The laboratory I visited runs Gifford-McMahon cold heads day and night. They need a water-cooled helium compressor unit that feeds one cold head through a closed loop. We expect to sell 1,200 a year.

**Gas**
- Supply at 2.1 to 2.3 MPa gauge, return at 0.7 MPa, at least 4.5 g/s at 60 Hz.
- The pressure difference between the lines must stay below 2.0 MPa, and no line may ever see more than 3.1 MPa.
- Impurities freeze in the cold head. Whatever catches the last traces must serve 15,000 h and be changed on site without losing the helium.
- Otherwise the gas circuit stays shut for 40,000 h of running.

**Site**
- Mains is 200 V three-phase, 50 or 60 Hz, at most 30 A.
- Cooling water: 7 to 10 L/min at 4 to 28 °C and up to 0.7 MPa. It must leave below 50 °C.
- The bay is 520 mm wide and 760 mm high. The cabinet may be 560 mm deep, with another 250 mm behind it for lines and cables.
- Staff roll the unit between rooms by hand, so it must weigh less than 150 kg and stay tight after bumps of 1 g sideways.
- No live or moving part may be reached without a tool.

**Connections, all on one face**
- Two helium lines with size 8 self-sealing couplings, 1-20 UNEF, 100 mm apart.
- Two water ports, Rc 3/8, 50 mm apart.
- A four-contact round socket, MS3102 shell 14S, that powers the cold head.
- A 15-pole D-sub socket for remote start and status.

A pressure gauge and an hour meter must be readable from the opposite side.

The maker is a sheet-metal, welding and machining works. Its press brake can't close the fourth wall of a deep box, and it can't die-cast pure aluminium.

The designer's answer:

**Getting the heat out of helium**

I start with the gas, because helium heats up badly. From 0.8 to 2.3 MPa absolute, starting at 300 K, dry compression ends at 300 × 2.875^0.4 = 458 K, or 185 °C. The gas must be cooled while it is compressed, and injected oil does that. At 6 L/min, oil carries about 200 W/K, against 28 W/K for 5.4 g/s of helium.

That settles the machine. A piston of about 90 cm³ at 3,500 rpm would take in 1.7 cm³ of oil per stroke. With 2% clearance it has only 1.8 cm³ to hide it in, so it would soon hammer on liquid. A scroll has no such dead end, and its flanks can part. I choose an oil-injected scroll.

An open motor would need a shaft seal that holds helium for 40,000 h. I put motor and scrolls in one welded capsule instead, filled with discharge gas. Its pressure also pushes the oil through bearings, cooler and injection port, so no oil pump is needed. A 2 mm orifice meters the injection: at 1 MPa difference it passes about 6 L/min.

The wraps are involutes of base radius 3 mm with an orbit of 5 mm, 34 mm high. The two pockets close at 50.3 and 40.3 cm³, so a turn sweeps 90.6 cm³. At 3,500 rpm and 1.28 kg/m³ that is 6.8 g/s swept. I estimate 5.4 g/s delivered.

Adiabatic work gives 0.8 MPa × 90.6 cm³ × 2.5 × 0.526 = 95 J a turn, or 15.2 N m. With oil cooling I reckon 14.5 N m, and 16.8 with friction. The two-pole motor is rated at 18 N m. A 100 cm³ scroll would ask for 18.5, so I stop here.

Scrolls and bearing frame are sand-cast grey iron, aged before machining. The fixed scroll's spiral groove is 14.5 mm wide, so a 12 mm cutter passes everywhere. A slider on the crank pin, with 0.5 mm of travel each way, lets the flanks find their own throw. An Oldham ring keeps the moving scroll from turning.

The shaft is 42CrMo4, hardened and ground. It runs in an NU2208 roller bearing and in a foot bush that lies in the oil. At an estimated 4.3 kN the roller bearing gives (81.5/4.3)^(10/3) million turns, more than 80,000 h.

The usual rotor cage is die-cast in pure aluminium, which this works can't do. I use 28 drawn copper bars, brazed to copper end rings.

**Standing room**

The capsule is 190 mm across and about 484 mm long over its caps. Lying down it would take a third of the permitted floor; standing on its 200 mm square foot it takes a seventh, and the oil collects under the shaft. It stands.

Beside it go three vessels: a storage tank against pulses, an oil separator with glass fibre, and a charcoal adsorber for vapour. All three share one shell, 140 mm outside with a 5 mm wall, and one head shape. Six heads a unit make 7,200 a year, enough for a drawing die.

Two bought plate coolers hang on the left, under the control box. Water passes the gas cooler first and the oil cooler second, so the coldest water meets the gas. At 7 L/min, 7.5 kW warms it by 7,500/488 = 15 K.

The adsorber could be a fixed vessel with a filling opening, but a refill would let the helium out and air in. I make the whole vessel exchangeable, with self-sealing couplings at its inlet and outlet. Its foot has a slot, so it slides 25 mm back out of the gas plate once the supply line, the union, the bulkhead nut and the foot nut are undone.

**A heavy capsule on thin pipes**

Bolted hard to the deck, the capsule would shake the cabinet. It stands on four rubber buffers, 164 mm apart. A 1 g bump then puts about 590 N sideways on some 60 kg, and the pipes would have to stop its head from swinging. A steel stay with a rubber grommet does that instead, and the suction, discharge and hot oil pipes get loops that give. Pipes are soft copper, each diameter bent at one radius and silver brazed under nitrogen.

**Keeping pressure in bounds**

A bypass valve between the high and low sides opens at 70 N on a 7 mm seal bead, which is 1.8 MPa. A pressure switch stops the motor at 2.55 MPa. The relief valve opens at 103 N on the same bead, or 2.68 MPa, and vents through six 5 mm holes. I reckon on 2.8 MPa at full flow. The capsule's thinnest ring, 4 mm at its mouths, then sees 2.8 × 182/8 = 64 MPa, and the vessel shells 36 MPa. Both are mild steel, which yields at 235 MPa when cold. The heads' knuckles and the boss openings are still to be worked out.

The trip chain joins that switch in series with a low-pressure switch, three thermostats and a phase monitor. Any of them drops the 38 A contactor. When the unit stops, a normally open solenoid valve equalises both sides.

**The cabinet**

Frame and skin are laser cut and folded: a 3 mm deck, 2 mm posts, 1.5 mm panels. At 1,200 a year this needs no panel press tools. Everything the user connects, apart from water, is reached at two plates in a 24 mm recess, so the couplings of the two helium lines end 5.5 mm inside the rear face. A keeper behind the gas plate holds their hexagons while a line is tightened. The terminal cover is 98 mm deep. Its fourth wall is a separate piece, welded in, because the brake can't close it. Gauge and meter stand on a plate behind openings in the front panel.

**Order of assembly**

1. Weld the frame; fit buffers and castors.
2. Build the capsule: bosses welded first, then the seats ground, then stator, running gear, scrolls and caps. Suction and injection tubes go in after the top cap's weld, as they float in the fixed scroll on O-rings.
3. Bolt down coolers, tank and separator, then lower the capsule onto its buffers.
4. Braze the pipes and set in the adsorber; then fit the remaining seals, valves and sensors.
5. Fit the control box, wired on the bench, and the connection plates.
6. Proof test, leak test, evacuate, charge, run, and close the panels.

**Check against the brief**

- Flow of 4.5 g/s: 5.4 estimated; to be tested.
- Supply at 2.1 to 2.3 MPa, return at 0.7 MPa: to be tested. At 2.3 MPa I expect 17.5 of the motor's 18 N m, and slightly over 18 if the oil cooled nothing. This is the thinnest margin in the design. If the test shows more than 18, the wraps must be made lower, for which the estimated flow leaves room.
- Difference below 2.0 MPa: the bypass opens at 1.8; its full flow is to be tested.
- Never above 3.1 MPa: the relief valve opens at 2.68; the 2.8 at full flow is to be tested.
- Adsorber for 15,000 h: I plan a change every 20,000 h; to be tested. Changing it without losing the helium: met by the couplings, apart from the gas that leaves sealed in the old vessel, which the new one's own charge must replace, though the top cover and most panels must come off.
- Circuit shut for 40,000 h: the roller bearing allows it; wear of the scrolls and the crank pin bush is to be tested. Strainers and separator fibre can't be changed, so they must last as long as the unit. How fast they clog is open; if too fast, they need more area.
- At most 30 A: 25 A by rating; to be tested at 50 and 60 Hz.
- Water below 50 °C: met, 28 + 15 = 43 °C at the lowest flow. The coolers bear 3 MPa against the water's 0.7, but that is only 7% over the 2.8 reckoned on their gas and oil sides. If the relief valve lets the pressure pass 3, they must have a higher rating; the proof test must stay within their maker's test pressure. A start on 4 °C water, with thick oil, is to be tested. The circuit must be blown dry before frost.
- Bay: met. With the castors turned outward the unit is about 464 mm wide and 517 mm deep; its height is 686.5 mm. Behind the cabinet the cable clamp reaches 95 mm and the cable's loop about 175 mm. Spare mains cable must be led away in the bay, since its coil on the top cover hangs over the left side.
- Below 150 kg: the rating is 117 kg with oil, but my sum of the parts is nearer 133 kg. Both pass; the scales decide. Shared evenly, 133 kg puts 33 kg on each 50 kg castor. But the capsule stands toward one corner, and on an uneven floor one castor may hang free. Another can then carry half the weight or more, at least 66 kg, so stronger castors are needed.
- 1 g bumps: to be tested.
- No access without a tool: met. Every panel is screwed on, and the vent slots are 4 mm wide, too narrow for the 12 mm test finger. The wires from terminal block to breaker stay live with the main switch off, so they are sleeved throughout.
- Connections: met, with helium couplings 100 mm and water ports 50 mm apart. Quick couplers are screwed into the water ports. The MS3102 and D-sub sockets are reached through the electrical plate.
- Gauge and hour meter: met, both show through the front panel.

design.py (build123d, millimetres) builds the pieces and their assembly, and ends with product, the parts list, where each made piece names the folder of its shop programs. Its other words: bodies: what moves as one, the first standing still; joins: how the copies of a body hold; joints: a tree, each at 0 in the pose drawn; stops: copies that meet at the end of a range; loops: pins that close a linkage; springs: their two ends; order: each copy with the way it comes from, and how far; show: about six seconds of the product at work; yearly: how many are made in a year; spec: the ratings, loads, sizes and flows of such a product; drives: what moves each axis; tools: tool points with their payload; harnesses: wires and cables with their ends, holds and runs, cut to length; fills: oil, gas, sand, potting or vacuum in a vessel, not drawn; tolerances: datums, sizes and fits that matter, by piece. Part 1 of 8:

FILE: design.py
"""Water-cooled helium compressor unit for a cryocooler: oil-injected scroll capsule, 200 V three-phase, 7.5 kW."""

import math
from collections import Counter
from functools import cache
from types import SimpleNamespace as Sizes

from build123d import *


X, Y, Z = Vector(1, 0, 0), Vector(0, 1, 0), Vector(0, 0, 1)
CUT = Mode.SUBTRACT
SIDES = (-1, 1)

# ---------------------------------------------------------------- sizes: fastenings and tubes
CLEAR = {3: 3.4, 4: 4.5, 5: 5.5, 6: 6.6, 8: 9.5}  # clearance holes
COARSE_PITCH = {3: 0.5, 4: 0.7, 5: 0.8, 6: 1, 8: 1.25}
TAP_DRILL = {3: 2.5, 4: 3.3, 5: 4.2, 6: 5, 8: 6.8}
LEAD = 0.5  # lead-in of bores and spigots
DRILL_POINT = 0.3  # in diameters
PAN_HEAD = {3: (5.6, 2.4), 4: (8, 3.1), 5: (9.5, 3.7)}  # across, high
SPRING_WASHER = {3: Sizes(d=6.2, t=0.8), 4: Sizes(d=7.6, t=0.9), 5: Sizes(d=9.2, t=1.2), 8: Sizes(d=14.8, t=2)}  # DIN 127 B
CLINCH = {3: Sizes(hole=4.2, d=6.3, high=1.5, shank=0.9), 4: Sizes(hole=5.4, d=7.9, high=2, shank=0.9), 5: Sizes(hole=6.4, d=8.7, high=2, shank=0.9)}
PRESS_STUD_L = {5: 12, 6: 15}
STANDOFF_D, STANDOFF_L = 4.2, 10
GROMMET = Sizes(hole=20, bore=15, d=23, lip=2)
GLAND = Sizes(thread=20, pitch=1.5, long=8, hole=20.2, flats=25, collar=6.5, neck=21.2, cap=17, high=27, nut=26, nut_high=6)  # M20
STUD_FLANGE = 1  # of a weld stud
EIGHTH = Sizes(d=9.73, pitch=0.907, long=7, core=8.8, tapped=8.5)  # G1/8
SEALING_RING = Sizes(d=13.5, bore=10.2, t=1)  # DIN 7603 A
THREAD_RELIEF = 2
THREE_EIGHTHS = Sizes(d=16.66, pitch=1.337, long=10, core=15.25, tapped=12.5)  # Rc 3/8, drawn parallel
SUCTION = Sizes(d=15.88, wall=1, bend=32, socket=16, deep=10, way=14)  # 5/8 in copper tube, its socket and the bore behind
MAIN = Sizes(d=12.7, wall=1, bend=25, socket=12.8, deep=10, way=10)  # 1/2 in
BRANCH = Sizes(d=6.35, wall=0.8, bend=13, socket=6.5, deep=5, way=4.5)  # 1/4 in
CAPILLARY = Sizes(d=3, wall=1, bend=10, socket=3.1, deep=4, way=1.5)

# ---------------------------------------------------------------- sizes: cabinet (heights from its lower edge)
WIDTH, DEPTH, HEIGHT, SKIRT_Z = 450, 500, 630, 56.5
SHEET, SHEET_BEND, SEAM = 1.5, 1.5, 0.4
KNEE = SHEET + SHEET_BEND
EDGE_BREAK = 0.3  # of cut edges that a hand meets; blanks too large for the tumbler are deburred by brush on both faces
HALF, INNER, TOP_Z = WIDTH / 2, WIDTH / 2 - SHEET, SKIRT_Z + HEIGHT
REAR_FLANGE, FRONT_FLANGE, TOP_FLANGE = 28, 30, 19
RECESS_HALF, RECESS_SILL, RECESS_HEAD, RECESS_DEPTH = 210, 323.5, 615, 24
RECESS_HIGH, SILL_Z = RECESS_HEAD - RECESS_SILL, SKIRT_Z + RECESS_SILL
SCREW_LOW, SCREW_MID, SCREW_TOP = 6, 355, 605
REAR_SCREW_Y, SIDE_SCREW_Y, FRONT_SCREW_Y = 17, (63, 452), 479
SCREW_ROW_Y = (REAR_SCREW_Y, *SIDE_SCREW_Y, FRONT_SCREW_Y)
SLOTS = Sizes(count=45, pitch=8, wide=4, high=60, bands=(91, 519))
STRIP = Sizes(start=8, end=490, low=596, high=626)  # spot-welded inside the top cover's flanges
GAUGE_X, GAUGE_H, GAUGE_HOLE = 143, 508, 55
WINDOW = Sizes(x=-148, h=554, wide=78, high=54)

# ---------------------------------------------------------------- sizes: frame
BASE_T, BASE_UNDER = 3, 79
DECK = BASE_UNDER + BASE_T
FRAME_T = 2
STIFFENER = Sizes(wide=32, deep=20, flange=14, y=(204, 328))
RAIL_Y = RECESS_DEPTH + SHEET
RAIL = Sizes(half=221, flange_half=205, high=33, flange=15, nut=23)
POST = Sizes(rear=RAIL_Y + FRAME_T, front=487.5, wide=47.5, narrow=16.5, shoulder=568, high=598, foot=25, holes=(463, 586), hole_in=10.5)
BOX_RAIL = Sizes(start=35, end=480, web=32, flange=46, flange_end=200)
BOX_RAIL_SCREWS = [(-187, 70), (-187, 185)]
INSTRUMENT_LOW = 520

# ---------------------------------------------------------------- sizes: castors
CASTOR = Sizes(d=60, wide=44, wheel=10, trail=22, plate=42, plate_t=3, holes=32, race_d=30, race=6, pin=8, pin_l=24, axle=8)
CASTOR_X, CASTOR_IN = 176, 47.5
CASTOR_AT = [(side * CASTOR_X, y) for y in (CASTOR_IN, DEPTH - CASTOR_IN) for side in SIDES]
CASTOR_TURN = (10, -72, 40, 290)

# ---------------------------------------------------------------- sizes: connection face (x, height over the sill)
PLATE_GAP = 1
PLATE_SCREW_X, PLATE_SCREW_H = (7.5, 202), (8.5, 282)
BOX_SCREWS = [(x, h) for x in (-193, -17) for h in (70, 260)]
COVER = Sizes(x=-161, h=148, wide=80, high=114, deep=98, tab=15, screw_x=20, screw_h=65.5, entry_h=-29, entry=27)
COVER_SCREWS = [(COVER.x + i * COVER.screw_x, COVER.h + k * COVER.screw_h) for i in SIDES for k in SIDES]
TERMINAL_WINDOW = (68, 104)
TERMINALS = Sizes(x=-174.5, h=148, wide=28, long=72, high=22, foot=6, seat=11, tapped=9, pitch=16, screws=62)
CRIMP = Sizes(ring=9, hole=4.3, t=1, barrel=5.5, neck=7.5, long=16)  # ring terminals M4, to 6 mm2
SOCKET_CRIMP = Sizes(ring=8, hole=4.3, t=0.8, barrel=3.4, neck=7, long=12)  # DIN 46234 4-1, which takes AWG 18
MAINS_CRIMP = Sizes(ring=10, hole=5.3, t=1.1, barrel=6.7, neck=8.5, long=16)  # DIN 46234 5-10, which takes AWG 8
FEED_HOLE, EARTH_AT, COVER_EARTH_AT = (-140, 110), (-136, 188), (-154, 192)
COVER_STUD = Sizes(y=-45, h=150)
CLAMP = Sizes(turn=-45, washer=45, flange=33, collar=4, thread=26.4, pitch=1.814, bore=19, screws=30, long=19)
MAINS_D, CLAMP_BITE = 18, 0.4  # saddle and strap sink into the cable's sheath
SIGNAL = Sizes(x=-159, h=243, window=(43, 15.5), flange=(39, 12.5), shell=(25, 8), rear=(27.5, 10.7), cut_out=(28.8, 11.4), deep=7, behind=9, wall=0.5, posts=33.3, pitch=2.77, rows=2.84, cup=1.6)  # D-sub DA-15, IEC 60807-3
LAMP = Sizes(x=-109, h=243, d=11, high=5, lens=6.5, thread=8, behind=18, leads=3)
BREAKER = Sizes(x=-64, h=193.5, nose=(62, 44), proud=9, body=(68, 110), deep=68, pivot=7, dial_x=19, dial_h=-10.5, dial=13, dial_sunk=2, dial_t=1.2, screws=80, shoulder=12, pitch=20, terminal=7)
HANDLE = Sizes(wide=10, tips=7.5, up=12.5, down=23, high=19, hub=15, shaft=6, padlock=6)
HEAD_SOCKET = Sizes(x=-85, h=103, flange=30.2, screws=23, barrel=22.2, mouth=17.5, floor=4, insert=12.5, long=17.5, back=19, behind=14, contacts=5.5, cup=2.4)  # MS3102, shell 14S
TOGGLE_AT = [(-49.5, 103), (-29.5, 103)]
TOGGLE = Sizes(bush=6, long=9, case=(12.2, 13.2, 9.7), pivot=6.9, ball=4.3, lever=11, tip=3, tilt=12.5, lug=4, poles=4.8, pitch=4.7)
SOLDER_CUP = Sizes(long=3, wall=0.25)  # behind both sockets
RETURN_AT, SUPPLY_AT, CHARGE_AT = (35, 105), (135, 105), (90, 30)
WATER_IN_X, WATER_OUT_X, WATER_Z, WATER_HOLE = -141, -191, 102, 30
WATER_PORT = Sizes(y=10, flats=24, out=24, shank=19.8, hole=20, back=22)
WATER_BRACKET = Sizes(t=3, left=-208, right=-100, high=38, foot_left=-196, foot=30, studs=[(-166, 24), (-112, 24)])

# ---------------------------------------------------------------- sizes: front instruments
GAUGE = Sizes(case=50, bezel=54, proud=9, deep=18, flange=71, circle=63, stem=8, ticks=21, sweep=270, reading=110, rise=38)  # the pointer at the static charge, and its rise at work
METER = Sizes(x=-155, z=616, face=(48, 26), body=(45, 22), deep=42)
ROCKER = Sizes(x=-119, z=609, face=(17, 38), body=(13, 33), deep=22, key=(11, 26), tilt=8)

# ---------------------------------------------------------------- sizes: control box
BOX = Sizes(left=-205, right=-5, low=55, top=270, deep=214.5, lip=14, lip_end=145)
BOX_FLOOR_Z, BOX_WALL_Y, BOX_END_Y = SILL_Z + BOX.low, RAIL_Y + SHEET, RAIL_Y + BOX.deep
LID_SIDE_SCREWS = [(BOX.deep - 9, h) for h in (110, 235)]
LID_TOP_SCREWS = [(BOX.right - 9, y) for y in (50, 130)]
HATCH = Sizes(y=126, h=177, size=(146, 172), window=(126, 142), screws=(100, 158), vents=10, vent=(3, 20), vent_pitch=(10, 105))
BREAKER_BRACKET = Sizes(left=-120, high=100, flange=30, screws=70, screw_y=20, tie_flange=22, tie_y=13, ties=(22, -28))
DIN = Sizes(y=171, h=205, long=132, screws=100, wide=35, high=7.5, crown=27, t=1, back=2)
TOP, BOTTOM = SIDES  # the ends of a unit on the rail
BOX_TERMINAL = Sizes(deep=6, screw=8, sunk=4)  # its mouth; its screw, from the unit's end and under its shoulder
# Rows of terminals, by how far out from the rail they lie. The first has screws; the contactor's take a second wire in a chamber of its own, the others are push-in.
CONTACTOR = Sizes(wide=45, high=85, deep=107, nose=51, shoulder=68, at=-36, rows={
    "main": Sizes(out=58, poles=3, pitch=15, bore=6, ends=SIDES), "tap": Sizes(out=48, poles=3, pitch=15, bore=6, ends=SIDES), "coil": Sizes(out=12, poles=2, pitch=8, bore=3.5, ends=[BOTTOM])})
FUSE_HOLDER = Sizes(wide=54, high=78, deep=62, nose=45, shoulder=42, at=13.5, rows={"main": Sizes(out=23, poles=3, pitch=18, bore=6, ends=SIDES)})
PHASE_MONITOR = Sizes(wide=18, high=85, deep=64, nose=45, shoulder=44, at=49.5, rows={
    "main": Sizes(out=36, poles=3, pitch=5.5, bore=4, ends=[BOTTOM]), "contact": Sizes(out=6, poles=2, pitch=5.5, bore=3.5, ends=[BOTTOM])})
END_STOP = Sizes(wide=6, high=44, deep=30, nose=24, shoulder=18, at=61.5, rows={})
FUSE_D, FUSE_L = 10.3, 33.3
TRANSFORMER = Sizes(x=-140, y=135, core=(76, 32, 64), coil=(48, 60, 38), foot=(76, 62), screws=(62, 48), primary=(10, 44), secondary=(-10, 20), leads=6)  # the leads leave the bobbin at (x, height)
BOARD = Sizes(x=-85, h=108, wide=130, high=80, t=1.6, hole=3.2, holes=(120, 70))
FIELD_LEADS = ["low pressure", "solenoid", "water heat", "high pressure", "gas heat", "discharge heat", "hour meter", "drive switch"]
MAINS_BUS = Sizes(y=19, pitch=7.62)
BOARD_PLUGS = {**{name: (-51, 8.5 * k - 30) for k, name in enumerate(FIELD_LEADS)}, "fuses": (52, MAINS_BUS.y), "phase monitor": (39.5, MAINS_BUS.y), "primary": (28, MAINS_BUS.y - MAINS_BUS.pitch / 2),
               "cold head": (14, 33), "secondary": (-35.5, -31), "signal": (-36, 32), "lamp": (-21, 32), "toggle 1": (39, -31), "toggle 2": (49, -31), "contactor": (58, -13), "phase contact": (58, -22)}
BOARD_REFS = {name: f"J{k}" for k, name in enumerate(("secondary", "phase contact", "discharge heat", "gas heat", "high pressure", "water heat", "low pressure", "drive switch", "toggle 1", "toggle 2", "signal",
                                                      "contactor", "hour meter", "solenoid", "lamp", "fuses", "phase monitor", "primary", "cold head"), 1)}
MOTOR_CABLE_D = 13
MOTOR_HOLE, LOOM_HOLE, MOTOR_EARTH_AT = (-100, 168), (-175, 240), (-135, 215)  # in the far wall
HEAD_EARTH_AT = (-85, 120)  # in the floor

# ---------------------------------------------------------------- sizes: scroll capsule (heights from its foot)
CAPSULE_X, CAPSULE_Y = 105, 328
MOUNT = Sizes(d=40, high=30, plate=2, stud=20, nut=8, pitch=164)
CAPSULE_Z = DECK + MOUNT.high
FOOT = Sizes(side=200, t=4, hole=100, corner=18)
SHELL = Sizes(d=190, raw=178, bore=180, mouth=182, low=47, top=430, lap=10)
CAP = Sizes(d=183, t=5, crown=165, knuckle=31.5, straight=15, spigot=SHELL.mouth - 0.2, turned=SHELL.lap + 2)
LUG = Sizes(wide=40, high=20, t=5, eye=20)
OIL_OUT_H, GAS_OUT_H, MOTOR_TERMINAL_H = 70, 300, 296
BAFFLE = Sizes(wide=40, high=44, deep=16)
SUMP_STRAINER = Sizes(d=96, top=44, mesh=0.6, pipe=-35, mouth=25)  # the sump pipe ends above the pickup: the last 0.2 L is the bearings'
STATOR = Sizes(low=114, top=244, bore=96, slots=24, slot_in=50, slot_out=67, narrow=7.9, wide=12.3, corner=1.5, mouth=2.5, back=172, lands=6, land=34)
STACK = STATOR.top - STATOR.low
WINDING = Sizes(inner=101.2, outer=152, neck=4, ends=32, liner=0.25, wedge=0.5, cuff=3)
ROTOR = Sizes(d=95, bars=28, head=5.2, head_r=44, root=4, root_r=39, ring_in=44, ring_out=94, ring=8.5, spigot=73.6, proud=2, play=0.2)
SHAFT = Sizes(low=55, foot=25, foot_top=108, seat=32, journal=35, shoulder=291, main=40, flange=52, flange_top=326, collar=48, collar_top=346, pin=21.5, pin_flats=20, top=376, oil_way=6, gallery=9.8, gallery_top=280, feed=3, flat=0.5, flat_long=20, end_play=0.3)
RELIEF_GROOVE = Sizes(wide=2.5, deep=0.9, corner=0.8)  # where a grinding wheel runs out
KEY = Sizes(wide=6, seat=5.98, long=14, sunk=3.5, play=0.3, corner=0.5)  # DIN 6885 A, tight in the shaft
PICKUP = Sizes(d=12, bore=8, spigot=10, low=12, deep=15)
ROLLER = Sizes(bore=40, d=80, wide=23, low=300, roller=10, count=15, corner=1.1)  # NU2208 E, with clearance C4: its two tight rings take up to 0.06 of it
LOWER_BUSH = Sizes(d=41, low=258, top=288, flange=50, bore=SHAFT.journal + 0.09)  # the bore closes by 0.03 as it is pressed in
SPIDER = Sizes(low=SHELL.low + SHELL.lap, lip=3, t=18, arms=3, arm=24, web=52, hub=40, high=33, way=26, corner=6, draft=2)
FOOT_BUSH = Sizes(d=28, long=20)
THRUST_SLEEVE_D = 42
PIN_BUSH = Sizes(d=34, bore=30, long=30)
SLIDER = Sizes(long=32, travel=0.5, play=0.1, corner=6, lead=1.2)  # travel: each way along the throw
SLIDER_WINDOW = (SHAFT.pin + 2 * SLIDER.travel, SHAFT.pin_flats + SLIDER.play)
PRESS, RUN = 0.04, 0.06  # interference and running play, on the diameter
SHRINK = 0.1  # of stator and frame in the shell, which grows by 0.04 under pressure
CASTING_STOCK = 2.5
SEAT_POSITION = 0.025  # the zone of the bush seat and the dowel holes
CHAMBER_H, JOURNAL_H, KEY_H = ROLLER.low + ROLLER.wide, LOWER_BUSH.low - SHAFT.end_play, (SHAFT.flange_top + SHAFT.collar_top) / 2
FEED_H = (LOWER_BUSH.low + LOWER_BUSH.top) / 2
BEARING_FRAME = Sizes(low=259, neck=56, waist=66, waist_h=280, bowl=105, bowl_h=294, grip=98, grip_h=316, flare_h=340, flare=132, underside_h=353, rim=168, flange_h=356,
                      crank_room=89, ring_room=123, ring_h=369, plate_room=146, ledge_h=378, top=388.1)
FRAME_RIBS = Sizes(count=6, t=8, reach=78, low=320, root=3)
FRAME_PIN = Sizes(d=8, long=14, sunk=8, deep=10, pilot=7.8, seat=8.02, h=370, angles=(15, 135, 255))  # shell and frame are drilled and reamed as one; the pins are welded to the shell
SCROLL_SCREW, SCROLL_DOWEL = Sizes(d=8, long=35, hole=9, tapped=18), Sizes(d=6, long=20, sunk=10, pilot=5.8, seat=5.99, slot=2, slot_wide=6.06)
OLDHAM = Sizes(inner=98, outer=112, t=8, key=8, key_high=5, slot=6, play=0.08)
WEIGHT = Sizes(d=86, hub=62, rim=59, rim_top=367, corner=6.5)
TRIM = Sizes(outer=90, t=4, circle=60, angles=(-60, 0, 60), screw=(4, 10))
BASE_RADIUS, ORBIT, FLANK_GAP, TIP_GAP = 3, 5, 0.04, 0.05  # of the involutes; at speed the drive slider closes the flank gap to an oil film
WRAP_T = math.pi * BASE_RADIUS - ORBIT - FLANK_GAP
# The pockets close at 50.3 and 40.3 cm3 and open past the round noses at volume ratios of 1.9 and 1.7. From 0.7 to 2.2 MPa gauge the oil-cooled gas takes 14.5 N m (15.3 if adiabatic),
# the plate's 4.9 kN of thrust 1.2, flanks 0.2, bearings 0.5, ring and churning 0.4: 16.8 of the motor's 18.
ORBITER_START, FIXED_START, WRAP_END, WRAP_HIGH = math.radians(210), math.radians(170), math.radians(990), 34
TIP_RELIEF = 0.04  # the orbiting wrap is lower than the groove is deep, so that only its plate bears
GROOVE_END, INJECTION_ANGLE = WRAP_END + math.radians(15), WRAP_END - 0.7 * math.tau
ORBITER = Sizes(d=135, t=10, hub=46, oil_room=1, bleed=2, bleed_angle=math.radians(510))
FIXED = Sizes(d=179.6, flange=20, cast_flange=22.5, land=147, body=136, high=48, boss=34, boss_high=66, pad=24, pad_high=52, root=2.2, circle=162, dowels=(120, 240), discharge=15, injection=6)
GAS_GROOVES = Sizes(d=20, circle=186, angles=(-60, 0, 60))  # opposite the outlet, so that the gas crosses the motor
CHECK = Sizes(port=12, floor=37, pocket=17, stop=44, bore=22, seat=55, t=6, flats=17, slot=8, slot_deep=3.5, spring=16, wire=0.8, coils=3, free=15)
# Suction and injection tubes are fast in the top cap's collars only, and float in the fixed scroll on O-rings. lift: off the seat's floor; at: from the tube's end to its ring; groove: wide, deep under the bore
PORT_SEAL = Sizes(suction=25, suction_ring=21.5, injection=14, injection_ring=10.5, cord=2, groove=(2.7, 1.6), at=3.5, deep=FIXED.boss_high - CHECK.seat, play=0.2, lift=0.5, flare=0.8, angle=60)
CHECK_SEAT, INJECTION_END = CHECK.seat + PORT_SEAL.lift, FIXED.pad_high - PORT_SEAL.deep + PORT_SEAL.lift
CHECK_LIFT = CHECK_SEAT - CHECK.t - CHECK.stop
SUCTION_TUBE_D, INJECTION_TUBE_D, TUBE_TOP, CAPILLARY_H, COLLAR_TOP = PORT_SEAL.suction - PORT_SEAL.play, 18, 505, 491, 484
ORIFICE = Sizes(d=12.7, long=6, bore=2)
MOTOR_TERMINAL = Sizes(d=32, hole=32.2, circle=14, pin=3.2, plug=26, plug_from=-11, plug_to=-21)
MOTOR_PLUG = Sizes(low=6, top=18)
TERMINAL_BOX = Sizes(wide=70, low=-57, top=52, deep=30, stud_h=-23, earth_h=-44, gland_h=34, gland=13, spacer=(14, 10))
EARTH_BOSS = Sizes(d=14, high=7)
STAY = Sizes(circle=90, angle=60, z=640, left=-190, right=200, root=20, strip=20, flange=20, eye=54)  # z: its underside, over the floor
STAY_GROMMET = Sizes(d=36, high=20, groove=26, bore=16, float=1)
STAY_BOSS = Sizes(d=20, tapped=16)
STAY_SLEEVE = Sizes(bore=11, long=STAY_GROMMET.high + 2 * STAY_GROMMET.float)
RPM, MOTOR_NM = 3500, 18

# ---------------------------------------------------------------- sizes: tank, separator, adsorber (heights from the deck)
TANK_AT, SEPARATOR_AT, ADSORBER_AT = (-140, 277), (-140, 422), (SUPPLY_AT[0], 125)
HEAD = Sizes(d=140, t=5, crown=130, knuckle=27, straight=10)
VESSEL_LONG, PORT_PITCH, PORT_H = 240, 42, 351
VESSEL_FOOT = Sizes(t=3, d=95, hole=60, ear=24, stud=58)
VESSEL_SKIRT = Sizes(d=88.9, wall=3, high=12)
ADSORBER_STUD, ADSORBER_SLIDE = (66, 52), 25
ADSORBER_FLOAT = 2  # each way: up and down in the gas plate, across and along on the stud
FOOT_WASHER = Sizes(d=23, bore=8.4, t=4)  # DIN 6340
BOSS = Sizes(d=22, long=28, hole=22.2, through=20, stub=13)
ELEMENT = Sizes(core=25.4, wall=1.6, d=72, low=108, top=298, cap=2, ear=14, screen=0.8, lap=7, core_holes=(8, 9, 20), screen_holes=(10, 12, 15))  # holes: d, rows, pitch
BACKING = Sizes(t=2, wide=16, gap=2, play=0.2)
BED = Sizes(grid=2, pad=15, hole=5, pitch=12)
CHARCOAL_HIGH = VESSEL_LONG - BACKING.wide - 2 * (BED.grid + BED.pad)
DRAIN_TUBE_LOW, DIP_TUBE_LOW = 26, 34

# ---------------------------------------------------------------- sizes: coolers, filters, valves
COOLER = Sizes(wide=76, long=206, corner=16, t=55, plates=20, cover=4.5, seam=0.6, across=42, along=172, stub=20, stub_d=17, studs=120, stud_l=12, back=-205, z=238)
GAS_COOLER_Y, OIL_COOLER_Y = 68, 160
COOLER_BRACKET = Sizes(t=3, start=40, end=195, high=240, foot=36, foot_start=85, notch=40, studs=[(-184, 110), (-184, 168)])
FILTER = Sizes(d=32, wall=1.5, long=50, cap=15, spigot=5, neck=21, strainer=22, orifice=0.4, orifice_l=1.5)
FILTER_SPAN = FILTER.long + 2 * FILTER.cap
NIPPLE_L = 35
FEED_HOSE = Sizes(y=380, long=229, d=19, ferrule=21, ferrule_l=14, end=15, end_l=20)
BAR = 25  # square brass bar of the headers, tee and bypass valve
HEADER = Sizes(high=95, solenoid=30, bypass_in=62, bypass_out=74, relief=30, switch=65, gauge=78, passage=80)
TEE_L = 36
SADDLE = Sizes(long=34, wide=20, high=15, screws=24, tapped=5.8)
# Self-sealing couplings of the 5400 kind: size 8 with 1-20 UNEF, size 4 with 5/8-18 UNF. Heights from the shoulder.
BIG = Sizes(thread=25.4, pitch=1.27, nose=20, flats=32, groove=(17.5, 22), gasket=20.5, mouth=16, seat_z=16, chamber=18, poppet=20, square=14, slot=5, lift=9, head_ring=14, plug=6, tail_ring=15.5,
            tail_thread=20, screwed=8, tail_flats=24, tail=13, way=8.5, pocket=12.5, pocket_deep=12, spring=12, wire=1.2, coils=6, free=28, tube=MAIN, nut=30, nut_high=5, washer=36)
SMALL = Sizes(thread=15.88, pitch=1.411, nose=26, flats=19, groove=(9.2, 13), gasket=11.7, mouth=8, seat_z=1, chamber=12.5, poppet=11, square=10, slot=3, lift=7, head_ring=6, plug=6, tail_ring=10,
              tail_thread=15, screwed=7, tail_flats=19, tail=8, way=4.5, pocket=8, pocket_deep=10, spring=7.5, wire=0.8, coils=7, free=22, tube=BRANCH, nut=21, nut_high=4, washer=25)
MOUTH = Sizes(long=4, flare=0.4, angle=60, throat=2.5)  # the bore that a poppet seals in, its lead-in, and how much wider it goes on
NOSE_ENTRY = Sizes(flare=0.3, angle=40)  # of mouth and sleeve, where the stem's O-ring crosses from one to the other
GASKET = Sizes(t=1.8, groove=1.5, stretch=0.3)  # it fills 85% of its groove, and clings to the inner lip when the halves part
WASHER_T, HEAD_CORD, TAIL_CORD, SLIDE = 1, 1, 1.5, 0.1
TAIL_PITCH, SEAL_GROOVE, HEAD_GROOVE, RUN_OUT = 1, (2, 1.2), (1.3, 0.8), 2.2  # the grooves: wide, deep under the bore
HEAD_SEAL = 1.5  # from the face of a poppet or stem to its O-ring
# The female half, joined: heights from the male half's face. Its nut takes 11.5 of the 12.5 of thread that stands clear of a bulkhead nut.
FEMALE = Sizes(d=24, lift=8, engaged=11.5, guide=21, room=19, web=(28, 36), ports=6, port=3.5, port_circle=11.6, port_end=40.5, way=11, shoulder=31, neck=21.5, flats=19, long=53, lip=3)
SLEEVE = Sizes(long=14, way=14.5, seal=11.5, ring=18.5, spring=18.5, wire=1.5, coils=4, free=36)
STEM = Sizes(head=3, neck=7.5, thread=5, slot=(8, 1.5))
KEEPER = Sizes(t=4, wide=56, leg=44, low=22, corner=8, play=0.4, supply_play=0.8)
VALVE_SEAT, VALVE_SEAL = 5, Sizes(d=8.5, deep=1.5, sunk=0.3, proud=0.3, bead=7, root=1.2, crest=0.4)
SPRING_ROOM, VALVE_LIFT, VALVE_SPRING, PLUG_HEAD = 19, 2, (11.5, 1.8), 5  # relief and bypass valves
VALVE_COILS, RELIEF_FREE, BYPASS_FREE = 5, 24.2, 22.5
SHIM = Sizes(d=12, bore=6, t=1)  # sets the valve on test: packs of 0 to 2, and 0.1 gives 0.05 MPa
VALVE_DEEP = SMALL.poppet + SPRING_ROOM + SHIM.t + SMALL.plug + SMALL.screwed
GALLERY = Sizes(d=14, low=2.5, top=7.5)  # round the poppet at the outlets, which it can't cover however it turns
RELIEF_VENTS = Sizes(d=5, z=(GALLERY.low + GALLERY.top) / 2, angles=(30, 90, 150), breather=3, breather_z=20)  # each is drilled right across
RELIEF_FLOOR, BYPASS_FLOOR, BYPASS_INLET, BYPASS_WAY = 4, 16, 7, 10
RELIEF_TIP, BYPASS_OUTLET = -RELIEF_FLOOR - SEALING_RING.t - EIGHTH.long, HEADER.bypass_out - HEADER.bypass_in - BYPASS_INLET
DUST_CAP = Sizes(d=18.5, brim=21, long=22, top=2)
SOLENOID = Sizes(body=22, long=34, tube=12, coil=(36, 34), plunger=(9, 26), lift=2)

# ---------------------------------------------------------------- pipe runs: corner points in the product's frame
PORT_Z = DECK + PORT_H
IN_PORT_Z = PORT_Z - MAIN.deep
HEADER_X, HEADER_Z = TANK_AT[0] - PORT_PITCH, IN_PORT_Z + NIPPLE_L - MAIN.deep
VALVE_Y = (TANK_AT[1] + SEPARATOR_AT[1]) / 2
HEADER_GAP = SEPARATOR_AT[1] - TANK_AT[1] - BAR
STUB_X = COOLER.back + COOLER.t + COOLER.stub - MAIN.deep
STUB_LOW, STUB_HIGH = COOLER.z - COOLER.along / 2, COOLER.z + COOLER.along / 2
GAS_Y, WATER_IN_Y, WATER_OUT_Y, OIL_Y = (y + side * COOLER.across / 2 for y in (GAS_COOLER_Y, OIL_COOLER_Y) for side in SIDES)
SHELL_BOSS_R = SHELL.bore / 2 + 0.5 + BOSS.long  # the bosses stay clear of the bore
IN_SHELL_X = CAPSULE_X - SHELL_BOSS_R + MAIN.deep
GAS_Z, CHARGE_Z, GAUGE_Z = SILL_Z + RETURN_AT[1], SILL_Z + CHARGE_AT[1], SKIRT_Z + GAUGE_H
WATER_LANE, SUMP_LANE, HOT_LANE, COOL_LANE, FEED_LANE, OIL_LANE = -68, -58, -50, -15, 20, 50  # x of the long runs
DISCHARGE_LOOP, OIL_LOOP, SUCTION_LOOP = Sizes(y=225, z=265), Sizes(y=240, z=100), (-42, 420)  # they give as the capsule shakes
THROUGH_BOSS_R = SHELL_BOSS_R - BOSS.long + BOSS.through
SUMP_STUB_X = CAPSULE_X - THROUGH_BOSS_R - BOSS.stub
OVERHEAD_Z, FEED_Z, DRAIN_Z = 668, 610, 465
GAUGE_TAP_Y, GAUGE_TAP_Z, GAUGE_LINE_Y = 390, HEADER_Z + HEADER.gauge, 462
SUCTION_FILTER_Z, OIL_FILTER_Z, DRAIN_FILTER_X = HEADER_Z, 505, -70
OIL_CHARGE_Y, OIL_CHARGE_Z, WATER_SLANT = 468, 215, 50

# ---------------------------------------------------------------- sizes: pipe supports
# P-clips, from the pipe's axis: down to the seat, and across to the screw
PIPE_CLIP = Sizes(grips=MAIN.d, seat=8.6, screw=14, t=0.7, wide=12, hole=5.3)
FILTER_CLIP = Sizes(grips=FILTER.d, seat=18.3, screw=24, t=0.7, wide=12, hole=5.3)
LINE_CLIP = Sizes(grips=CAPILLARY.d, seat=2.7, screw=9.5, t=1.2, wide=10, hole=4.4)
CLIP_KNEE, CLIP_SLIT = 1, 0.05
LINER_RIM = 1.2
STAND = Sizes(x=COOL_LANE - PIPE_CLIP.seat - FRAME_T, start=156, end=214, shelf_end=192, leg=38, gas_clip_y=172, oil_clip_x=0, studs=[(2, 168), (2, 202)])
RISER_STAND = Sizes(x=-42, y=375, wide=24, shelf=34, foot=20)
CLIP_BRACKET = Sizes(x=DRAIN_FILTER_X + FILTER_SPAN / 2, top=FEED_Z - PIPE_CLIP.seat, low=DRAIN_Z + FILTER.d / 2, wide=30, reach=74)
CAPILLARY_RUN = Sizes(x=85, z=537, clip_y=451, riser_y=432)  # clipped there, its first mode is 160 Hz, and the last three legs still follow the capsule
CAPILLARY_BRACKET = Sizes(below=8, above=20, reach=45, flange=30)
CHARGE_BRACKET = Sizes(wide=30, drop=38, stud_z=222)
GAUGE_LINE_Z, DRAIN_Y = CLIP_BRACKET.top + LINE_CLIP.seat, POST.front + 2 * FILTER_CLIP.t - FILTER_CLIP.seat

# ---------------------------------------------------------------- sizes: harness
TAB = Sizes(t=0.8, wide=6.3, long=8, pitch=10)  # push-on tabs, IEC 61210
SWITCH_HIGH, THERMOSTAT_HIGH, COIL_HIGH = 32, 11, 15  # to the roots of their tabs
TIE_MOUNT = Sizes(side=10, high=4.5, slot=(4, 1.6), bridge=1.2, hole=4.8, barb=0.6, arrow=6)
LOOM_BAR = Sizes(x=LOOM_HOLE[0] - 12.5, z=SILL_Z + LOOM_HOLE[1], high=26, long=138, foot=14, lip=10, ties=(45, 125))
# Tie mounts: their places on the sheet, and the way of the wires
COMB_TIES = [((-170, 125), Z), ((-170, 170), Z)]  # far wall, inside
WALL_TIES = [((-125, LOOM_HOLE[1]), X), ((-80, LOOM_HOLE[1]), X), ((-46, 175), -Z), ((-46, 122), -Z), ((-16, 66), -Z)]  # far wall, outside
FLOOR_TIES = [((-60, y), -Y) for y in (145, 90)]
SIDE_TIES = [((y, 88), -Y) for y in (170, 90)]  # right wall
STAND_TIES = [((203, 304), -Z), ((203, 225), -Z), ((168, 188), -Y)]
GAS_PIPE_TIES, RISER_TIE_Z, SUCTION_TIE_Z, FEED_TIE_X, FEED_TIE_Z = (260, 352), 215, 560, -140, 572  # ties round pipes that run cool


def involute(angle, offset=0.0):
    """A point of the orbiting wrap's middle line, or offset outward from it. The fixed wrap is this turned by 180 degrees."""
    reach = BASE_RADIUS * angle + offset
    return Vector(BASE_RADIUS * math.cos(angle) + reach * math.sin(angle), BASE_RADIUS * math.sin(angle) - reach * math.cos(angle))


def dish_depth(head):
    """From a dished head's rim to its crown, outside."""
    return head.straight + head.crown - math.sqrt((head.crown - head.knuckle) ** 2 - (head.d / 2 - head.knuckle) ** 2)


def dish_sag(head, ring):
    """How far the crown sinks into a ring of that diameter."""
    return head.crown - math.sqrt(head.crown**2 - ring**2 / 4)


def body_back(size):
    """The back face of a coupling's body, from its shoulder."""
    return size.seat_z - size.poppet - size.lift - size.plug - size.screwed


def core_depth(thread):
    return math.ceil(thread.tapped + 2 * thread.pitch)


def seal_middle(size):
    """From a sealed spigot's shoulder to its O-ring."""
    return size.screwed + size.plug - SEAL_GROOVE[0]


def thread_depth(size):
    """Of the thread that a sealed spigot screws into."""
    return size.screwed - LEAD


def tube_stop(size):
    """From a coupling's shoulder back to the end of its tube."""
    return size.tail - size.tube.deep - body_back(size)


SUCTION_PORT, INJECTION_PORT, BLEED_PORT = involute(GROOVE_END), involute(INJECTION_ANGLE), involute(ORBITER.bleed_angle, WRAP_T)
SUCTION_XY = (CAPSULE_X + SUCTION_PORT.X, CAPSULE_Y + SUCTION_PORT.Y)
INJECTION_XY = (CAPSULE_X + INJECTION_PORT.X, CAPSULE_Y + INJECTION_PORT.Y)
SUCTION_COLLAR, INJECTION_COLLAR = COLLARS = (Sizes(at=SUCTION_PORT, d=34, bore=PORT_SEAL.suction, hole=27), Sizes(at=INJECTION_PORT, d=27, bore=INJECTION_TUBE_D + PORT_SEAL.play, hole=20))
IN_TUBE_Z = CAPSULE_Z + TUBE_TOP - MAIN.deep
VESSEL_LOW = VESSEL_FOOT.t + VESSEL_SKIRT.high - dish_sag(HEAD, VESSEL_SKIRT.d - 2 * VESSEL_SKIRT.wall) + dish_depth(HEAD)
BED_LOW = VESSEL_LOW + BACKING.wide / 2
STRAINER_LOW = SHELL.low + SHELL.lap - dish_depth(CAP) + CAP.crown - math.sqrt((CAP.crown - CAP.t) ** 2 - SUMP_STRAINER.d**2 / 4)
TEE_Y = RAIL_Y + tube_stop(BIG) + NIPPLE_L - MAIN.deep + TEE_L / 2
INLET_XY, INLET_Z = (ADSORBER_AT[0] - PORT_PITCH, ADSORBER_AT[1]), IN_PORT_Z + NIPPLE_L + tube_stop(BIG)
FEMALE_Z = INLET_Z + BIG.nose
INSTRUMENT_Y = POST.front + SHEET
GAUGE_UNION = Sizes(long=14, flats=14, hole=6.2, gap=1)
GAUGE_NIPPLE, GAUGE_GASKET = Sizes(d=8.4, collar=4, neck=6, long=12), Sizes(d=8, bore=4.2, t=1)
GAUGE_UNION_Y = INSTRUMENT_Y - GAUGE.deep - GAUGE.stem - GAUGE_UNION.gap
GAUGE_NIPPLE_Y = GAUGE_UNION_Y - core_depth(EIGHTH) + GAUGE_NIPPLE.collar
WATER_END_Y = WATER_PORT.y + WATER_PORT.back - MAIN.deep
SIDE_PORT_X = TANK_AT[0] + PORT_PITCH
OIL_COUPLING_Z = OIL_CHARGE_Z + tube_stop(SMALL)

RETURN_PIPE = [(RETURN_AT[0], TEE_Y + TEE_L / 2 - MAIN.deep, GAS_Z), (RETURN_AT[0], BOX_END_Y + 5, GAS_Z), (SIDE_PORT_X, TANK_AT[1], GAS_Z), (SIDE_PORT_X, TANK_AT[1], IN_PORT_Z)]
CHARGE_PIPE = [(RETURN_AT[0], TEE_Y, GAS_Z - BAR / 2 + BRANCH.deep), (RETURN_AT[0], TEE_Y, CHARGE_Z), (CHARGE_AT[0], TEE_Y - 15, CHARGE_Z), (CHARGE_AT[0], RAIL_Y + tube_stop(SMALL), CHARGE_Z)]
SUCTION_PIPE = [(*TANK_AT, SUCTION_FILTER_Z + FILTER_SPAN - SUCTION.deep), (*TANK_AT, OVERHEAD_Z), (*SUCTION_LOOP, OVERHEAD_Z), (*SUCTION_XY, OVERHEAD_Z), (*SUCTION_XY, IN_TUBE_Z)]
DISCHARGE_PIPE = [(IN_SHELL_X, CAPSULE_Y, CAPSULE_Z + GAS_OUT_H), (HOT_LANE, CAPSULE_Y, CAPSULE_Z + GAS_OUT_H), (HOT_LANE, DISCHARGE_LOOP.y, CAPSULE_Z + GAS_OUT_H),
                  (HOT_LANE, DISCHARGE_LOOP.y, DISCHARGE_LOOP.z), (HOT_LANE, GAS_Y, STUB_HIGH), (STUB_X, GAS_Y, STUB_HIGH)]
COOLED_GAS_PIPE = [(STUB_X, GAS_Y, STUB_LOW), (COOL_LANE, GAS_Y, STUB_LOW), (COOL_LANE, SEPARATOR_AT[1], STUB_LOW), (COOL_LANE, SEPARATOR_AT[1], IN_PORT_Z - 2)]
SEPARATOR_PIPE = [(COOL_LANE, SEPARATOR_AT[1], IN_PORT_Z), (COOL_LANE, SEPARATOR_AT[1], GAS_Z), (*SEPARATOR_AT, GAS_Z), (*SEPARATOR_AT, IN_PORT_Z)]
FEED_PIPE = [(HEADER_X, SEPARATOR_AT[1], HEADER_Z + HEADER.high - MAIN.deep), (HEADER_X, SEPARATOR_AT[1], FEED_Z), (FEED_LANE, SEPARATOR_AT[1], FEED_Z), (FEED_LANE, FEED_HOSE.y - MAIN.deep, FEED_Z)]
FEED_ELBOW = [(FEED_LANE, FEED_HOSE.y - FEED_HOSE.long + MAIN.deep, FEED_Z), (FEED_LANE, INLET_XY[1], FEED_Z), (*INLET_XY, FEED_Z), (*INLET_XY, FEMALE_Z + FEMALE.long - MAIN.deep)]
SUPPLY_PIPE = [(*ADSORBER_AT, IN_PORT_Z), (*ADSORBER_AT, GAS_Z), (SUPPLY_AT[0], RAIL_Y + tube_stop(BIG), GAS_Z)]
HOT_OIL_PIPE = [(SUMP_STUB_X - 2, CAPSULE_Y, CAPSULE_Z + OIL_OUT_H), (SUMP_LANE, CAPSULE_Y, CAPSULE_Z + OIL_OUT_H), (SUMP_LANE, CAPSULE_Y, OIL_LOOP.z), (SUMP_LANE, OIL_LOOP.y, OIL_LOOP.z),
                (SUMP_LANE, OIL_Y, STUB_LOW), (STUB_X, OIL_Y, STUB_LOW)]
COOLED_OIL_PIPE = [(STUB_X, OIL_Y, STUB_HIGH), (OIL_LANE, OIL_Y, STUB_HIGH), (OIL_LANE, OIL_Y, OIL_FILTER_Z + MAIN.deep)]
INJECTION_PIPE = [(OIL_LANE, OIL_Y, OIL_FILTER_Z + FILTER_SPAN - MAIN.deep), (OIL_LANE, OIL_Y, OVERHEAD_Z), (*INJECTION_XY, OVERHEAD_Z), (*INJECTION_XY, IN_TUBE_Z)]
SUMP_PIPE = [(SUMP_STUB_X, CAPSULE_Y, CAPSULE_Z + OIL_OUT_H), (CAPSULE_X + SUMP_STRAINER.pipe, CAPSULE_Y, CAPSULE_Z + OIL_OUT_H), (CAPSULE_X + SUMP_STRAINER.pipe, CAPSULE_Y, CAPSULE_Z + SUMP_STRAINER.mouth)]
OIL_CHARGE_PIPE = [(CAPSULE_X, CAPSULE_Y + SHELL_BOSS_R - BRANCH.deep, CAPSULE_Z + OIL_OUT_H), (CAPSULE_X, OIL_CHARGE_Y, CAPSULE_Z + OIL_OUT_H), (CAPSULE_X, OIL_CHARGE_Y, OIL_CHARGE_Z)]

DRAIN_PIPE = [(SIDE_PORT_X, SEPARATOR_AT[1], DECK + DRAIN_TUBE_LOW), (SIDE_PORT_X, SEPARATOR_AT[1], DRAIN_Z), (SIDE_PORT_X, DRAIN_Y, DRAIN_Z), (DRAIN_FILTER_X + BRANCH.deep, DRAIN_Y, DRAIN_Z)]
OIL_CAPILLARY = [(DRAIN_FILTER_X + FILTER_SPAN - CAPILLARY.deep, DRAIN_Y, DRAIN_Z), (CAPILLARY_RUN.x, DRAIN_Y, DRAIN_Z), *[(CAPILLARY_RUN.x, y, CAPILLARY_RUN.z) for y in (DRAIN_Y, CAPILLARY_RUN.riser_y)],
                 *[(CAPILLARY_RUN.x, y, CAPSULE_Z + CAPILLARY_H) for y in (CAPILLARY_RUN.riser_y, SUCTION_XY[1])], (SUCTION_XY[0] + SUCTION_TUBE_D / 2 - CAPILLARY.deep, SUCTION_XY[1], CAPSULE_Z + CAPILLARY_H)]
GAUGE_LINE = [(HEADER_X, SEPARATOR_AT[1] - BAR / 2 + CAPILLARY.deep, GAUGE_TAP_Z), (HEADER_X, GAUGE_TAP_Y, GAUGE_TAP_Z), (SIDE_PORT_X, GAUGE_TAP_Y, GAUGE_TAP_Z), (SIDE_PORT_X, GAUGE_LINE_Y, GAUGE_LINE_Z),
              (GAUGE_X, GAUGE_LINE_Y, GAUGE_LINE_Z), (GAUGE_X, SEPARATOR_AT[1], GAUGE_LINE_Z), (GAUGE_X, SEPARATOR_AT[1], GAUGE_Z), (GAUGE_X, GAUGE_NIPPLE_Y - GAUGE_NIPPLE.long + CAPILLARY.deep, GAUGE_Z)]
WATER_IN_PIPE, WATER_OUT_PIPE = ([(x, WATER_END_Y, WATER_Z), (x, y + WATER_SLANT, WATER_Z), (WATER_LANE, y + WATER_SLANT, WATER_Z), (WATER_LANE, y, STUB_LOW), (STUB_X, y, STUB_LOW)]
                                 for x, y in ((WATER_IN_X, WATER_IN_Y), (WATER_OUT_X, WATER_OUT_Y)))
WATER_LINK = [(STUB_X, WATER_IN_Y, STUB_HIGH), (STUB_X + 2 * MAIN.bend, WATER_IN_Y, STUB_HIGH), (STUB_X + 2 * MAIN.bend, WATER_OUT_Y, STUB_HIGH), (STUB_X, WATER_OUT_Y, STUB_HIGH)]


# ================================================================ features, used inside BuildPart
def on(point, axis=Z, across=None):
    """The place whose z runs along the axis, and whose x runs across."""
    axis = Vector(axis)
    return Plane(origin=Vector(point), z_dir=axis, x_dir=across or (Y if abs(axis.X) > 0.9 else X)).location


def block(x0, x1, y0, y1, z0, z1, mode=Mode.ADD):
    with Locations(((x0 + x1) / 2, (y0 + y1) / 2, (z0 + z1) / 2)):
        Box(abs(x1 - x0), abs(y1 - y0), abs(z1 - z0), mode=mode)


def slab(size, z0, z1, at=((0, 0),), mode=Mode.ADD):
    """Rectangular pads or pockets along z."""
    with Locations(*[(x, y, (z0 + z1) / 2) for x, y, *_ in at]):
        Box(size[0], size[1], abs(z1 - z0), mode=mode)


def cross_slots(wide, long, z0, z1):
    for size in ((long, wide), (wide, long)):
        slab(size, z0, z1, mode=CUT)


def rod(d, z0, z1, at=((0, 0),), mode=Mode.ADD):
    """Round steps along z."""
    with Locations(*[(x, y, (z0 + z1) / 2) for x, y, *_ in at]):
        Cylinder(d / 2, abs(z1 - z0), mode=mode)


def bore(d, z0, z1, at=((0, 0),)):
    rod(d, z0, z1, at, CUT)


def drill(d, points, way, depth, mode=CUT):
    """Holes, or round stubs, from the points along any way."""
    with Locations(*[on(p, way) for p in points]):
        Cylinder(d / 2, depth, align=(Align.CENTER, Align.CENTER, Align.MIN), mode=mode)


def lead_in(d, points, way, size=LEAD):
    """Chamfers the mouths of holes."""
    with Locations(*[on(p, way) for p in points]):
        Cone(d / 2 + size, d / 2, size, align=(Align.CENTER, Align.CENTER, Align.MIN), mode=CUT)


def ring_entry(d, point, way, size):
    """The cone that leads an O-ring into a bore."""
    with Locations(on(point, way)):
        Cone(d / 2 + size.flare, d / 2, size.flare / math.tan(math.radians(size.angle / 2)), align=(Align.CENTER, Align.CENTER, Align.MIN), mode=CUT)


def tapped(d, points, way, depth):
    """Blind threads, drilled two pitches deeper."""
    drill(d, points, way, depth)
    drill(TAP_DRILL[d], points, way, depth + 2 * COARSE_PITCH[d])


def socket(tube, point, way, depth):
    """A brazing socket for the tube, and the passage behind it."""
    drill(tube.socket, [point], way, tube.deep)
    drill(tube.way, [point], way, depth)
    lead_in(tube.socket, [point], way)


def hexagon(flats, z0, z1):
    with BuildSketch(Plane.XY.offset(z0)) as section:
        RegularPolygon(flats / 2, 6, major_radius=False)
        Circle(0.565 * flats, mode=Mode.INTERSECT)
    extrude(section.sketch, amount=z1 - z0)


def hex_bar(flats, z0, z1):
    """Hexagon bar, chamfered at 30 degrees at both ends: a piece's first feature."""
    land, corner = flats / 2 - 0.25, 0.6 * flats
    drop = (corner - land) * math.tan(math.radians(30))
    with BuildSketch(Plane.XY.offset(z0)) as section:
        RegularPolygon(flats / 2, 6, major_radius=False)
    extrude(section.sketch, amount=z1 - z0)
    revolve(outline([(0, z0), (land, z0), (corner, z0 + drop), (corner, z1 - drop), (land, z1), (0, z1)]), Axis.Z, mode=Mode.INTERSECT)


def pipe_thread(size, points, way):
    """A tapped port, drilled two pitches deeper."""
    drill(size.d, points, way, size.tapped)
    drill(size.core, points, way, core_depth(size))


def outline(points, plane=Plane.XZ):
    with BuildSketch(plane) as section:
        Polygon(*points, align=None)
    return section.sketch


def rounded(size, radius, plane):
    with BuildSketch(plane) as section:
        RectangleRounded(size[0], size[1], radius)
    return section.sketch


def drop_shape(near, near_d, far, far_d, plane=Plane.XY):
    """Two circles on the x axis, joined by their tangents."""
    slope = math.asin((far_d - near_d) / 2 / (far - near))
    a, b = (Vector(x - d / 2 * math.sin(slope), d / 2 * math.cos(slope)) for x, d in ((near, near_d), (far, far_d)))
    with BuildSketch(plane) as section:
        with BuildLine():
            Line(a, b)
            ThreePointArc(b, (far + far_d / 2, 0), (b.X, -b.Y))
            Line((b.X, -b.Y), (a.X, -a.Y))
            ThreePointArc((a.X, -a.Y), (near - near_d / 2, 0), a)
        make_face()
    return section.sketch


def grid(size, at=(0, 0)):
    """The four corners of a hole pattern."""
    return [(at[0] + i * size[0] / 2, at[1] + k * size[1] / 2) for i in SIDES for k in SIDES]


def spaced(count, pitch):
    """A row about its middle."""
    return [(k - (count - 1) / 2) * pitch for k in range(count)]


def circle_of(d, angles):
    return [(d / 2 * math.cos(math.radians(a)), d / 2 * math.sin(math.radians(a))) for a in angles]


def rims(part, d, *heights):
    """The round edges of that diameter at those heights."""
    return [e for e in part.edges().filter_by(GeomType.CIRCLE) if abs(2 * e.radius - d) < 0.01 and any(abs(e.arc_center.Z - z) < 0.01 for z in heights)]


def fold(start, end, out, up, leg, t=SHEET, radius=SHEET_BEND, ears=(0, 0)):
    """A bend of 90 degrees and its flange. start, end: where the outer faces would meet; out: away from the flat; up: along the flange; ears widen the flange past the bend."""
    start, end, knee = Vector(start), Vector(end), radius + t
    along, plane = (end - start).normalized(), Plane(origin=start, x_dir=out, z_dir=out.cross(up))
    with BuildSketch(plane) as bend:
        with Locations((-knee, knee)):
            Circle(knee)
            Circle(radius, mode=CUT)
            Rectangle(knee, knee, align=(Align.MIN, Align.MAX), mode=Mode.INTERSECT)
    extrude(bend.sketch, amount=(end - start).length, dir=along)
    near, far = start - along * ears[0] + up * knee, end + along * ears[1] + up * leg - out * t
    block(near.X, far.X, near.Y, far.Y, near.Z, far.Z)


def break_edges(part, size, t=SHEET, but=lambda edge: False):
    """Breaks the cut edges on both faces of a sheet piece, except at the holes for screws, studs and press nuts. A size of 0 leaves it as cut."""
    if size:
        skin = [edge for face in part.faces() if 2 * face.area > t * sum(e.length for e in face.edges()) for edge in face.edges()]
        cut = [edge for edge, faces in Counter(skin).items() if faces == 1 and not (edge.is_closed and edge.radius < CLEAR[8] / 2 + 0.1)]
        chamfer([edge for edge in cut if not but(edge)], size)


def dome(head, under):
    """The room inside a dished head, that far under its outer skin: rim on z = 0, crown up."""
    centre, knuckle = Vector(0, dish_depth(head) - head.crown), Vector(head.d / 2 - head.knuckle, head.straight)
    blend = centre + (knuckle - centre).normalized() * (head.crown - under)
    side, crown = head.d / 2 - under, dish_depth(head) - under
    with BuildPart() as part:
        with BuildSketch(Plane.XZ):
            with BuildLine():
                Polyline((0, crown), (0, 0), (side, 0), (side, head.straight))
                RadiusArc((side, head.straight), blend, under - head.knuckle)
                RadiusArc(blend, (0, crown), under - head.crown)
            make_face()
        revolve(axis=Axis.Z)
    return part.part


def dish(head):
    add(dome(head, 0))
    add(dome(head, head.t), mode=CUT)


def tabs(root, way=1):
    """A pair of push-on tabs, side by side along x."""
    slab((TAB.t, TAB.wide), root, root + way * TAB.long, [(side * TAB.pitch / 2, 0) for side in SIDES])


def ring(d, inner, long):
    """A length of tube, a washer or a spring's room, standing on z = 0."""
    with BuildPart() as part:
        rod(d, 0, long)
        bore(inner, 0, long)
    return part.part


def bent_pipe(tube, corners):
    """Tube bent round the corners at its one radius; the origin is its first end."""
    points = [Vector(c) - Vector(corners[0]) for c in corners]
    with BuildPart() as part:
        with BuildLine() as path:
            last = points[0]
            for before, corner, after in zip(points, points[1:], points[2:]):
                way_in, way_out = (corner - before).normalized(), (after - corner).normalized()
                setback = tube.bend * math.tan(math.radians(way_in.get_angle(way_out)) / 2)
                first = corner - way_in * setback
                if (first - last).length > 0.001:
                    Line(last, first)
                last = corner + way_out * setback
                TangentArc(first, last, tangent=way_in)
            Line(last, points[-1])
        with BuildSketch(Plane(origin=points[0], z_dir=points[1])):
            Circle(tube.d / 2)
            Circle(tube.d / 2 - tube.wall, mode=CUT)
        sweep(path=path.wire())
    return part.part


# ================================================================ frame
MOUNT_AT = grid((MOUNT.pitch, MOUNT.pitch), (CAPSULE_X, CAPSULE_Y))
VESSEL_STUDS = [(x + side * VESSEL_FOOT.stud, y + side * VESSEL_FOOT.stud) for x, y in (TANK_AT, SEPARATOR_AT) for side in SIDES] + [(ADSORBER_AT[0] + ADSORBER_STUD[0], ADSORBER_AT[1] + ADSORBER_STUD[1])]
CASTOR_STUDS = [p for at in CASTOR_AT for p in grid((CASTOR.holes, CASTOR.holes), at)]
BRACKET_STUDS = COOLER_BRACKET.studs + WATER_BRACKET.studs + STAND.studs


def make_base(edge=EDGE_BREAK):
    """Origin on the deck, at the middle of the cabinet's rear face."""
    knee, drop = 2 * BASE_T, DECK - SKIRT_Z
    half, rear, front = INNER - knee, SHEET + knee, DEPTH - SHEET - knee
    with BuildPart() as part:
        block(-half, half, rear, front, -BASE_T, 0)
        for side in SIDES:
            fold((side * INNER, rear, 0), (side * INNER, front, 0), X * side, -Z, drop, BASE_T, BASE_T)
            drill(CLINCH[5].hole, [(side * INNER, y, SCREW_LOW - drop) for y in SCREW_ROW_Y], X * -side, BASE_T)
        for y, out in ((SHEET, -Y), (DEPTH - SHEET, Y)):
            fold((-half, y, 0), (half, y, 0), out, -Z, drop, BASE_T, BASE_T)
        bore(5, -BASE_T, 0, CASTOR_STUDS)
        bore(6, -BASE_T, 0, BRACKET_STUDS)
        bore(CLEAR[8], -BASE_T, 0, MOUNT_AT)
        break_edges(part, edge, BASE_T, but=lambda e: e.center().Z > BASE_T - drop)  # the panels close its corners
    return part.part


def make_deck_stiffener(edge=EDGE_BREAK):
    """Hat section, spot-welded across the underside of the deck: it keeps capsule and vessels from leaning on their brazed pipes. Origin at the middle, on the deck's underside."""
    s, knee, end = STIFFENER, 2 * FRAME_T, INNER - 2 * BASE_T
    with BuildPart() as part:
        block(-end, end, knee - s.wide / 2, s.wide / 2 - knee, -s.deep, FRAME_T - s.deep)
        for side in SIDES:
            web, root = side * s.wide / 2, side * (s.wide / 2 - FRAME_T)
            fold((-end, web, -s.deep), (end, web, -s.deep), Y * side, Z, s.deep - knee, FRAME_T, FRAME_T)
            fold((-end, root, 0), (end, root, 0), Z, Y * side, s.flange + FRAME_T, FRAME_T, FRAME_T)
        break_edges(part, edge, FRAME_T)
    return part.part


@cache
def make_left_post():
    """Stands at the rear left and the front right. Origin at the foot of its outer corner."""
    knee = 2 * FRAME_T
    with BuildPart() as part:
        block(0, FRAME_T, knee, POST.wide, knee, POST.shoulder)
        fold((0, 0, 2 * knee), (0, 0, POST.shoulder), -Y, X, POST.narrow, FRAME_T, FRAME_T, (0, POST.high - POST.shoulder))
        fold((0, 2 * knee, 0), (0, POST.wide, 0), -Z, X, POST.foot, FRAME_T, FRAME_T)
        drill(CLINCH[5].hole, [(0, SIDE_SCREW_Y[0] - POST.rear, SKIRT_Z + SCREW_MID - DECK)], X, FRAME_T)
        drill(CLINCH[4].hole, [(POST.hole_in, 0, z) for z in POST.holes], Y, FRAME_T)
    return part.part


def make_right_post():
    with BuildPart() as part:
        add(mirror(make_left_post(), Plane.YZ, mode=Mode.PRIVATE))
    return part.part


def make_rear_rail():
    """Carries the two plates; the lower one is turned over. Origin at the middle of its outer corner."""
    with BuildPart() as part:
        block(-RAIL.half, RAIL.half, 0, FRAME_T, -RAIL.high, -2 * FRAME_T)
        fold((-RAIL.flange_half, 0, 0), (RAIL.flange_half, 0, 0), Z, Y, RAIL.flange, FRAME_T, FRAME_T)
        drill(CLINCH[5].hole, [(side * x, 0, -RAIL.nut) for side in SIDES for x in PLATE_SCREW_X], Y, FRAME_T)
    return part.part
